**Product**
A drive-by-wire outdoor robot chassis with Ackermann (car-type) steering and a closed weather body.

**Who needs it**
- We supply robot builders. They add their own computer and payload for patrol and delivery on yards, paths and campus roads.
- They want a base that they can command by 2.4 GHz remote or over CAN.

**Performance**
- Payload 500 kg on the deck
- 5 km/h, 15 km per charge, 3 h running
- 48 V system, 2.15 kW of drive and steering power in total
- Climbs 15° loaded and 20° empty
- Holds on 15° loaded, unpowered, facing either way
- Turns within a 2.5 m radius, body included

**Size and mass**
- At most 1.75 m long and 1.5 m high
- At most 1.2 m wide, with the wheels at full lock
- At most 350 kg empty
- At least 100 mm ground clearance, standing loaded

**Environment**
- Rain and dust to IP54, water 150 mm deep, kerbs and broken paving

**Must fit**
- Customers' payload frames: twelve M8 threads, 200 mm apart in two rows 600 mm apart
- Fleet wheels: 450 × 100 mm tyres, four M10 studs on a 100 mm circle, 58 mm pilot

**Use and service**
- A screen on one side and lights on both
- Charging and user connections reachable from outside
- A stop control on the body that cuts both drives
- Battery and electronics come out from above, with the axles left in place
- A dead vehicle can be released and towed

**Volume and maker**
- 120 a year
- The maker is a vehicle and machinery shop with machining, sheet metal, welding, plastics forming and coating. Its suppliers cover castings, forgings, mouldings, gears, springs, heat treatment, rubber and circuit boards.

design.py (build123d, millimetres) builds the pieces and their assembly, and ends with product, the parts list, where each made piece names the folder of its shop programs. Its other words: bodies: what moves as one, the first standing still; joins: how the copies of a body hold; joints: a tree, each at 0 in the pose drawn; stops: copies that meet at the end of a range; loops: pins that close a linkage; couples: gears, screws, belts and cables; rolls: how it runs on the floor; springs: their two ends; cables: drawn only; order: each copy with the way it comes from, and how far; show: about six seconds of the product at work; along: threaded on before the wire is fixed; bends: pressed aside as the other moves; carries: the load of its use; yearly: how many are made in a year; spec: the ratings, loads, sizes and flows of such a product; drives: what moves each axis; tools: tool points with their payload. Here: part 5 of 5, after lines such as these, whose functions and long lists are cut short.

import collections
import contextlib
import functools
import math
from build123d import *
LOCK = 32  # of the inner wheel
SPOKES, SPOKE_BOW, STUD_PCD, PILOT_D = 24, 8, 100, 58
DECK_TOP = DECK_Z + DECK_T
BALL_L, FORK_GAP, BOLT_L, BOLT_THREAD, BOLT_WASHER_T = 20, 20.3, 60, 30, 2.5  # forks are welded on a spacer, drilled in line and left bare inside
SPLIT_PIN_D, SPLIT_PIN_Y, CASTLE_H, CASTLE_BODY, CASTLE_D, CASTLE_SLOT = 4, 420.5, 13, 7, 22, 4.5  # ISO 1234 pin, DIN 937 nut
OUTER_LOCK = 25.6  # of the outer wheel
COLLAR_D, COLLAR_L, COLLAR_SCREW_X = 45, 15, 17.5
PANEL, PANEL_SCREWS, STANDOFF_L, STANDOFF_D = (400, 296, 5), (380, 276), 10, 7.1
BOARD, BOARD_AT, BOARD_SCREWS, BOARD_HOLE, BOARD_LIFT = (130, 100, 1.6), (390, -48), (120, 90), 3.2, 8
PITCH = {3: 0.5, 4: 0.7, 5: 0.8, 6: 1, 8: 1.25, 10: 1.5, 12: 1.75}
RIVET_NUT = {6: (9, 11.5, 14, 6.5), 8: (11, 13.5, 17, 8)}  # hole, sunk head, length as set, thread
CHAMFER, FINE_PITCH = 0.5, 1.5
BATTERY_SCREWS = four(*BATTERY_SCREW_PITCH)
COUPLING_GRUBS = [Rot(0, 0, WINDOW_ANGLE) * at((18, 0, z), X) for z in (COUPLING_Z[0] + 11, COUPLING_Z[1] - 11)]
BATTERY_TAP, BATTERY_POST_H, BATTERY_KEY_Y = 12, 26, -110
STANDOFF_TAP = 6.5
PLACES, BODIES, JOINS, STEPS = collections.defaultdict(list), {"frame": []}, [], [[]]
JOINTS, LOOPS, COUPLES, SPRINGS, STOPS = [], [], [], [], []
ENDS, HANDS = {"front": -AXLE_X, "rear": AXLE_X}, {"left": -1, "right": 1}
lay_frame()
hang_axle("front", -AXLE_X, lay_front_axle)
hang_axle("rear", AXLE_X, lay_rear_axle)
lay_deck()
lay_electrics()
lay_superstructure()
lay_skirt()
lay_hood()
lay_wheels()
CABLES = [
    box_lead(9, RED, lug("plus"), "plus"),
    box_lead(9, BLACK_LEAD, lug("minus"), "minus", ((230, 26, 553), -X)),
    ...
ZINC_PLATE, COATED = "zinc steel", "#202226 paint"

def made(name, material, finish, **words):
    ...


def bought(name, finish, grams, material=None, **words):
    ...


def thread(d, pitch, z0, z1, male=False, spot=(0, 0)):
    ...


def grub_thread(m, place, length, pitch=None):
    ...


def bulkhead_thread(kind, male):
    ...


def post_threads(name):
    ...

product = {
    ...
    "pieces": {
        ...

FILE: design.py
        "Coupling": bought("steel Oldham coupling 45 x 56, keyed, bore 16, 65 N m rated, 130 peak", "steel", 590, threads=[grub_thread(5, grub, 10) for grub in COUPLING_GRUBS]),
        "Rack collar": bought("slit clamping collar 25 x 45 x 15", "blackened steel", 115, threads=[{"male": False, "d": 6, "pitch": 1, "from": [COLLAR_SCREW_X, -1, COLLAR_L / 2], "to": [COLLAR_SCREW_X, -10, COLLAR_L / 2]}]),
        "Rack circlip": bought("shaft circlip DIN 471 25 x 1.2, groove 23.9 x 1.3", "blackened steel", 1.8, "spring steel"),
        "Bellows": bought("rack bellows 44 / 25, 40 to 145 long, with two clamp bands", "black rubber", 28, "rubber CR"),
        "Bearing 6202 outer": {"bought": "BEARING 6202"},
        "Bearing 6202 inner": {"bought": "BEARING 6202"},
        "Bearing 6203 outer": {"bought": "BEARING 6203"},
        "Bearing 6203 inner": {"bought": "BEARING 6203"},
        "Bearing 6204 outer": {"bought": "BEARING 6204"},
        "Bearing 6204 inner": {"bought": "BEARING 6204"},
        "Bearing 6007 outer": bought("sealed ball bearing 6007, 35 x 62 x 14", "ground steel", 105),
        "Bearing 6007 inner": bought("sealed ball bearing 6007, 35 x 62 x 14", "ground steel", 50),
        "Bearing 6206 outer": bought("sealed ball bearing 6206, 30 x 62 x 16", "ground steel", 135),
        "Bearing 6206 inner": bought("sealed ball bearing 6206, 30 x 62 x 16", "ground steel", 65),
        "Inner taper cup": bought("tapered roller bearing 32005X, 25 x 47 x 15", "ground steel", 35),
        "Inner taper cone": bought("tapered roller bearing 32005X, 25 x 47 x 15", "ground steel", 80),
        "Outer taper cup": bought("tapered roller bearing 32004X, 20 x 42 x 15", "ground steel", 32),
        "Outer taper cone": bought("tapered roller bearing 32004X, 20 x 42 x 15", "ground steel", 66),
        "Thrust bearing lower": bought("ball thrust bearing 51104 with dust shroud, 20 x 35 x 10", "ground steel", 22),
        "Thrust bearing upper": bought("ball thrust bearing 51104 with dust shroud, 20 x 35 x 10", "ground steel", 17),
        "Kingpin bush": bought("wrapped composite bush 20 x 23 x 20", "bronze", 15),
        "Kingpin shim": bought("bronze thrust washer 20 x 35 x 1", "bronze", 5, "phosphor bronze"),
        "Kingpin cap": bought("NBR hole plug 23 mm, domed", "black rubber", 3, "rubber NBR"),
        "Input seal": bought("rotary shaft seal 15 x 30 x 7, type AS, nbr", "black rubber", 7, "rubber NBR"),
        "Rear hub seal": bought("rotary shaft seal 40 x 62 x 7, type A, nbr", "black rubber", 20, "rubber NBR"),
        "Front hub seal": bought("rotary shaft seal 30 x 47 x 7, type A, nbr", "black rubber", 12, "rubber NBR"),
        "Circlip": bought("bore circlip DIN 472 62 x 2, groove 65 x 2.15", "blackened steel", 11, "spring steel"),
        "Key 5x5x20": bought("parallel key DIN6885 A 5 x 5 x 20, steel C45", "steel", 4),
        "Key 6x6x20": bought("parallel key DIN6885 A 6 x 6 x 20, steel C45", "steel", 5),
        "Key 8x7x16": bought("parallel key DIN6885 A 8 x 7 x 16, steel C45", "steel", 6),
        "Dowel": {"bought": "ISO2338 6x20"},
        "Arm dowel": bought("hardened dowel pin 8 m6 x 20, steel, ISO 8734", "ground steel", 7.9),
        "Copper ring": bought("flat sealing ring DIN 7603 12 x 16 x 1.5, copper, for M12", "copper", 1.1, "copper"),
        "Drain plug": bought("screw plug DIN908 M12x1.5", ZINC_PLATE, 13, threads=[thread(12, FINE_PITCH, -12, 0, True)]),
        "Breather": bought("gearbox breather valve M12 x 1.5", "brass", 25, threads=[thread(12, FINE_PITCH, -12, 0, True)]),
        "Hub washer": bought("heavy washer DIN 7349 M16, 17 x 40 x 6", ZINC_PLATE, 48),
        "Spindle washer": {"bought": "ISO7089 M16"},
        "Hub nut": bought("all-metal lock nut M16 x 1.5, low", ZINC_PLATE, 26, threads=[thread(16, FINE_PITCH, 0, 11)]),
        "Castle nut": bought("low castle nut DIN 937 M16 x 1.5", ZINC_PLATE, 22, threads=[thread(16, FINE_PITCH, 0, CASTLE_H)]),
        "Split pin": bought("opened split pin ISO1234 4 x 32, zinc-plated steel", ZINC_PLATE, 3.6, "mild steel", set=True),
        "Grease cap": bought("pressed steel grease cap 42 for trailer hubs", ZINC_PLATE, 27),
        "Electronics box": made("Electronics box", "steel DC01", "grey paint"),
        "Box lid": made("Box lid", "steel DC01", "grey paint"),
        "Mounting panel": made("Mounting panel", "aluminium 5052-H32", "aluminium"),
        "Heat pad": bought("self-adhesive silicone gap pad 150 x 100 x 9, 3 W/mK", "grey rubber", 330, "silicone"),
        "Lid gasket": made("Lid gasket", "foam", "black rubber"),
        "Vehicle board": made("Vehicle board", "FR4", "green plastic"),
        "Traction controller": bought("traction controller 48 V, 100 A peak, CAN, 24 V logic input, with a 20 A fused tap", "aluminium", 1700, threads=post_threads("Traction controller")),
        "Fuse holder": bought("fuse box 58 V with main fuse 100 A and branch fuses 3 A, 10 A and 25 A", "black plastic", 140, threads=post_threads("Fuse holder")),
        "Contactor": bought("contactor 48 V 100 A, coil 24 V 7 W", "black plastic", 350, threads=post_threads("Contactor")),
        "Precharge resistor": bought("precharge resistor 100 ohm 25 W", "aluminium", 30),
        "Precharge relay": bought("relay 60 V DC 10 A, coil 24 V 1.2 W", "black plastic", 45),
        "Converter": bought("DC converter 48 V to 24 V 200 W, fused input", "aluminium", 380),
        "User converter": bought("DC converter 48 V to 24 V 100 W, current-limited and short-circuit proof, fused input", "aluminium", 110),
        "Steering driver": bought("servo driver 48 V 4 A, peak limited to 5 A, RS-485, 24 V logic input, fused input", "black paint", 320),
        "Receiver": bought("2.4 GHz receiver 5 V, SBUS", "black plastic", 25),
        "Outlet fuse block": bought("fuse block 58 V with fuses of 15 A and 10 A", "black plastic", 45),
        "Busbar": made("Busbar", "copper", "tin"),
        "Ring lug": bought("tubular cable lug SC16-6, tinned", "tin", 5, "copper"),
        "Battery": bought("lithium iron phosphate battery 48 V 40 Ah, with protection, enable input, thermistors and CAN, steel case IP65 with two locating sockets", "blue paint", 22000, threads=[thread(6, 1, 0, BATTERY_TAP, spot=spot) for spot in BATTERY_SCREWS]),
        "Signal plug": bought("coded bulkhead connector pair M16, to 8 poles, 60 V 5 A, IP67", "black plastic", 28, "PA6", threads=bulkhead_thread("Signal plug", True)),
        "Signal plug nut": bought("lock nut M16 x 1.5, nylon", "black plastic", 1.3, "PA6", threads=bulkhead_thread("Signal plug", False)),
        "Power plug": bought("coded single-pole bulkhead connector pair M20, 120 A, for 16 mm2, IP67", "orange plastic", 60, "PA6", threads=bulkhead_thread("Power plug", True)),
        "Power plug nut": bought("lock nut M20 x 1.5, nylon", "black plastic", 2, "PA6", threads=bulkhead_thread("Power plug", False)),
        "Outlet plug": bought("coded bulkhead connector pair M25, 4 poles 60 V 30 A and 2 pilots, IP67", "black plastic", 70, "PA6", threads=bulkhead_thread("Outlet plug", True)),
        "Outlet plug nut": bought("lock nut M25 x 1.5, nylon", "black plastic", 3, "PA6", threads=bulkhead_thread("Outlet plug", False)),
        "Antenna plug": bought("SMA bulkhead adapter with plug, IP67", "brass", 12, threads=bulkhead_thread("Antenna plug", True)),
        "Antenna plug nut": bought("SMA bulkhead nut 1/4-36", "brass", 1, threads=bulkhead_thread("Antenna plug", False)),
        "Left corner seal": bought("silicone seam sealant, 6 ml", "grey rubber", 7, "silicone"),
        "Right corner seal": bought("silicone seam sealant, 6 ml", "grey rubber", 7, "silicone"),
        "Cable clip": bought("rubber-lined clip DIN 3016, 18 x 15, for M6", ZINC_PLATE, 15),
        "Standoff": bought("self-clinching standoff M4 x 10, blind, steel", ZINC_PLATE, 2.5, threads=[thread(4, 0.7, STANDOFF_L - STANDOFF_TAP, STANDOFF_L)]),
        "Lid standoff": {"bought": "STANDOFF M4x4"},
        "Box stud": {"bought": "STUD M6x16"},
        "Flange nut M6": bought("serrated flange nut M6, class 8, zinc plated, DIN 6923", ZINC_PLATE, 3.8, threads=[thread(6, PITCH[6], 0, 6)]),
        "Rivet nut M6": bought("knurled blind rivet nut M6, countersunk head, sheet 1.5 to 4.5, steel", ZINC_PLATE, 4, threads=[thread(6, PITCH[6], -RIVET_NUT[6][2], RIVET_NUT[6][3] - RIVET_NUT[6][2])]),
        "Rivet nut M8": bought("knurled blind rivet nut M8, countersunk head, closed end, sheet 1.5 to 4.5, steel", ZINC_PLATE, 8, threads=[thread(8, PITCH[8], -RIVET_NUT[8][2], RIVET_NUT[8][3] - RIVET_NUT[8][2])]),
        "Washer M5": {"bought": "ISO7089 M5"},
        "Heavy washer M8": bought("heavy washer DIN 7349 M8, 8.4 x 21 x 4", ZINC_PLATE, 9),
        "Washer M12": {"bought": "ISO7089 M12"},
        "Board post": bought("brass board post M3 x 8 with stud 6", "brass", 2, threads=[thread(3, 0.5, -6, 0, True), thread(3, 0.5, 1.5, BOARD_LIFT)]),
        "Cap screw M3x6": {"bought": "ISO4762 M3x6"},
        "Cap screw M3x16": {"bought": "ISO4762 M3x16"},
        "Cap screw M4x16": {"bought": "ISO4762 M4x16"},
        "Cap screw M5x80": {"bought": "ISO4762 M5x80"},
        "Cap screw M6x12": {"bought": "ISO4762 M6x12"},
        "Cap screw M6x16": {"bought": "ISO4762 M6x16"},
        "Cap screw M6x60": {"bought": "ISO4762 M6x60"},
        "Cap screw M6x65": {"bought": "ISO4762 M6x65"},
        "Cap screw M8x20": {"bought": "ISO4762 M8x20"},
        "Cap screw M8x25": {"bought": "ISO4762 M8x25"},
        "Button screw M4x6": {"bought": "ISO7380 M4x6"},
        "Button screw M4x8": {"bought": "ISO7380 M4x8"},
        "Button screw M4x10": {"bought": "ISO7380 M4x10"},
        "Button screw M5x25": {"bought": "ISO7380 M5x25"},
        "Button screw M6x20": {"bought": "ISO7380 M6x20"},
        "Set screw M3x5": {"bought": "ISO4026 M3x5"},
        "Set screw M5x10": {"bought": "ISO4026 M5x10"},
        "Bolt M12x60": bought("hexagon bolt M12 x 60 with shank, ISO 4014, class 10.9", ZINC_PLATE, 68, threads=[thread(12, PITCH[12], -BOLT_L, BOLT_THREAD - BOLT_L, True)]),
        "Lock nut M12": {"bought": "ISO7040 M12"},
        "Jam nut M12": {"bought": "ISO4035 M12"},
        "Lock nut M8": {"bought": "ISO7040 M8"},
        "Lock nut M5": {"bought": "ISO7040 M5"},
    },
    "bodies": BODIES,
    # Cap screws are class 12.9; screws without a lock nut get medium threadlocker, and dowels and pressed bearing rings retaining compound.
    "joins": JOINS,
    "joints": JOINTS,
    "loops": LOOPS,
    "couples": COUPLES,
    "stops": STOPS,
    "springs": SPRINGS,
    "bends": [[f"Bellows-{k + 1}", f"Rod end-{2 * k + 1}"] for k in range(2)],
    "drives": [
        {"joint": "differential", "by": ["Motor stator-1", "Motor rotor-1"], "rated": 300, "peak": 600, "speed": 360, "brake": True},  # 12.7 N m through 25:1; the brake gives 575
        {"joint": "steering", "by": ["Servo stator-1", "Servo rotor-1"], "rated": 2300, "peak": 2900, "speed": 53, "brake": False},  # 43 N m at 4 A and 54 at the driver's limit, on a pinion of radius 17, less a tenth for the rack
    ],
    "rolls": {"along": [-1, 0, 0], "wheels": [[f"{end} {hand} wheel", f"Tyre-{2 * i + j + 1}"] for i, end in enumerate(ENDS) for j, hand in enumerate(HANDS)], "driven_by": "rear left wheel"},  # both rear wheels drive
    "tools": [{"on": "Deck-1", "at": [0, 0, DECK_TOP], "payload_kg": 500}],
    "carries": [{"on": ["Deck-1"], "newtons": 4900}],
    "cables": CABLES,
    "order": STEPS[0],  # the frame is coated between its last weld and its first rivet nut; the leads are plugged in before the hatch and the hood go on
    "show": [
        {"light": True, "seconds": 0.5},
        {"move": {"differential": -150}, "seconds": 1.2},
        {"move": {"steering": 49}, "seconds": 0.8},
        {"move": {"steering": -49}, "seconds": 1.2},
        {"move": {"steering": 0}, "seconds": 0.6},
        {"move": {"front left damper": 24, "front right damper": 6}, "seconds": 0.4},
        {"move": {"front left damper": 0, "front right damper": 0, "rear left damper": 24, "rear right damper": 6}, "seconds": 0.4},
        {"move": {"rear left damper": 0, "rear right damper": 0}, "seconds": 0.4},
        {"move": {"differential": 0}, "seconds": 0.8},
    ],
    "spec": {
        "size": [1500, 905, None], "grams": 300000, "volts": 48, "watts": 2150, "ip": 54, "run_hours": 3,
        "work": [{"drive": "steering", "by": "motor", "out": "right knuckle", "travel": LOCK + OUTER_LOCK, "newtons": 120000, "rated": 2300}],  # both loaded tyres, standing
        "mates": [["Front hub-1", f"PCD {STUD_PCD}"], ["Rear hub-1", f"PCD {STUD_PCD}"]],
    },
}
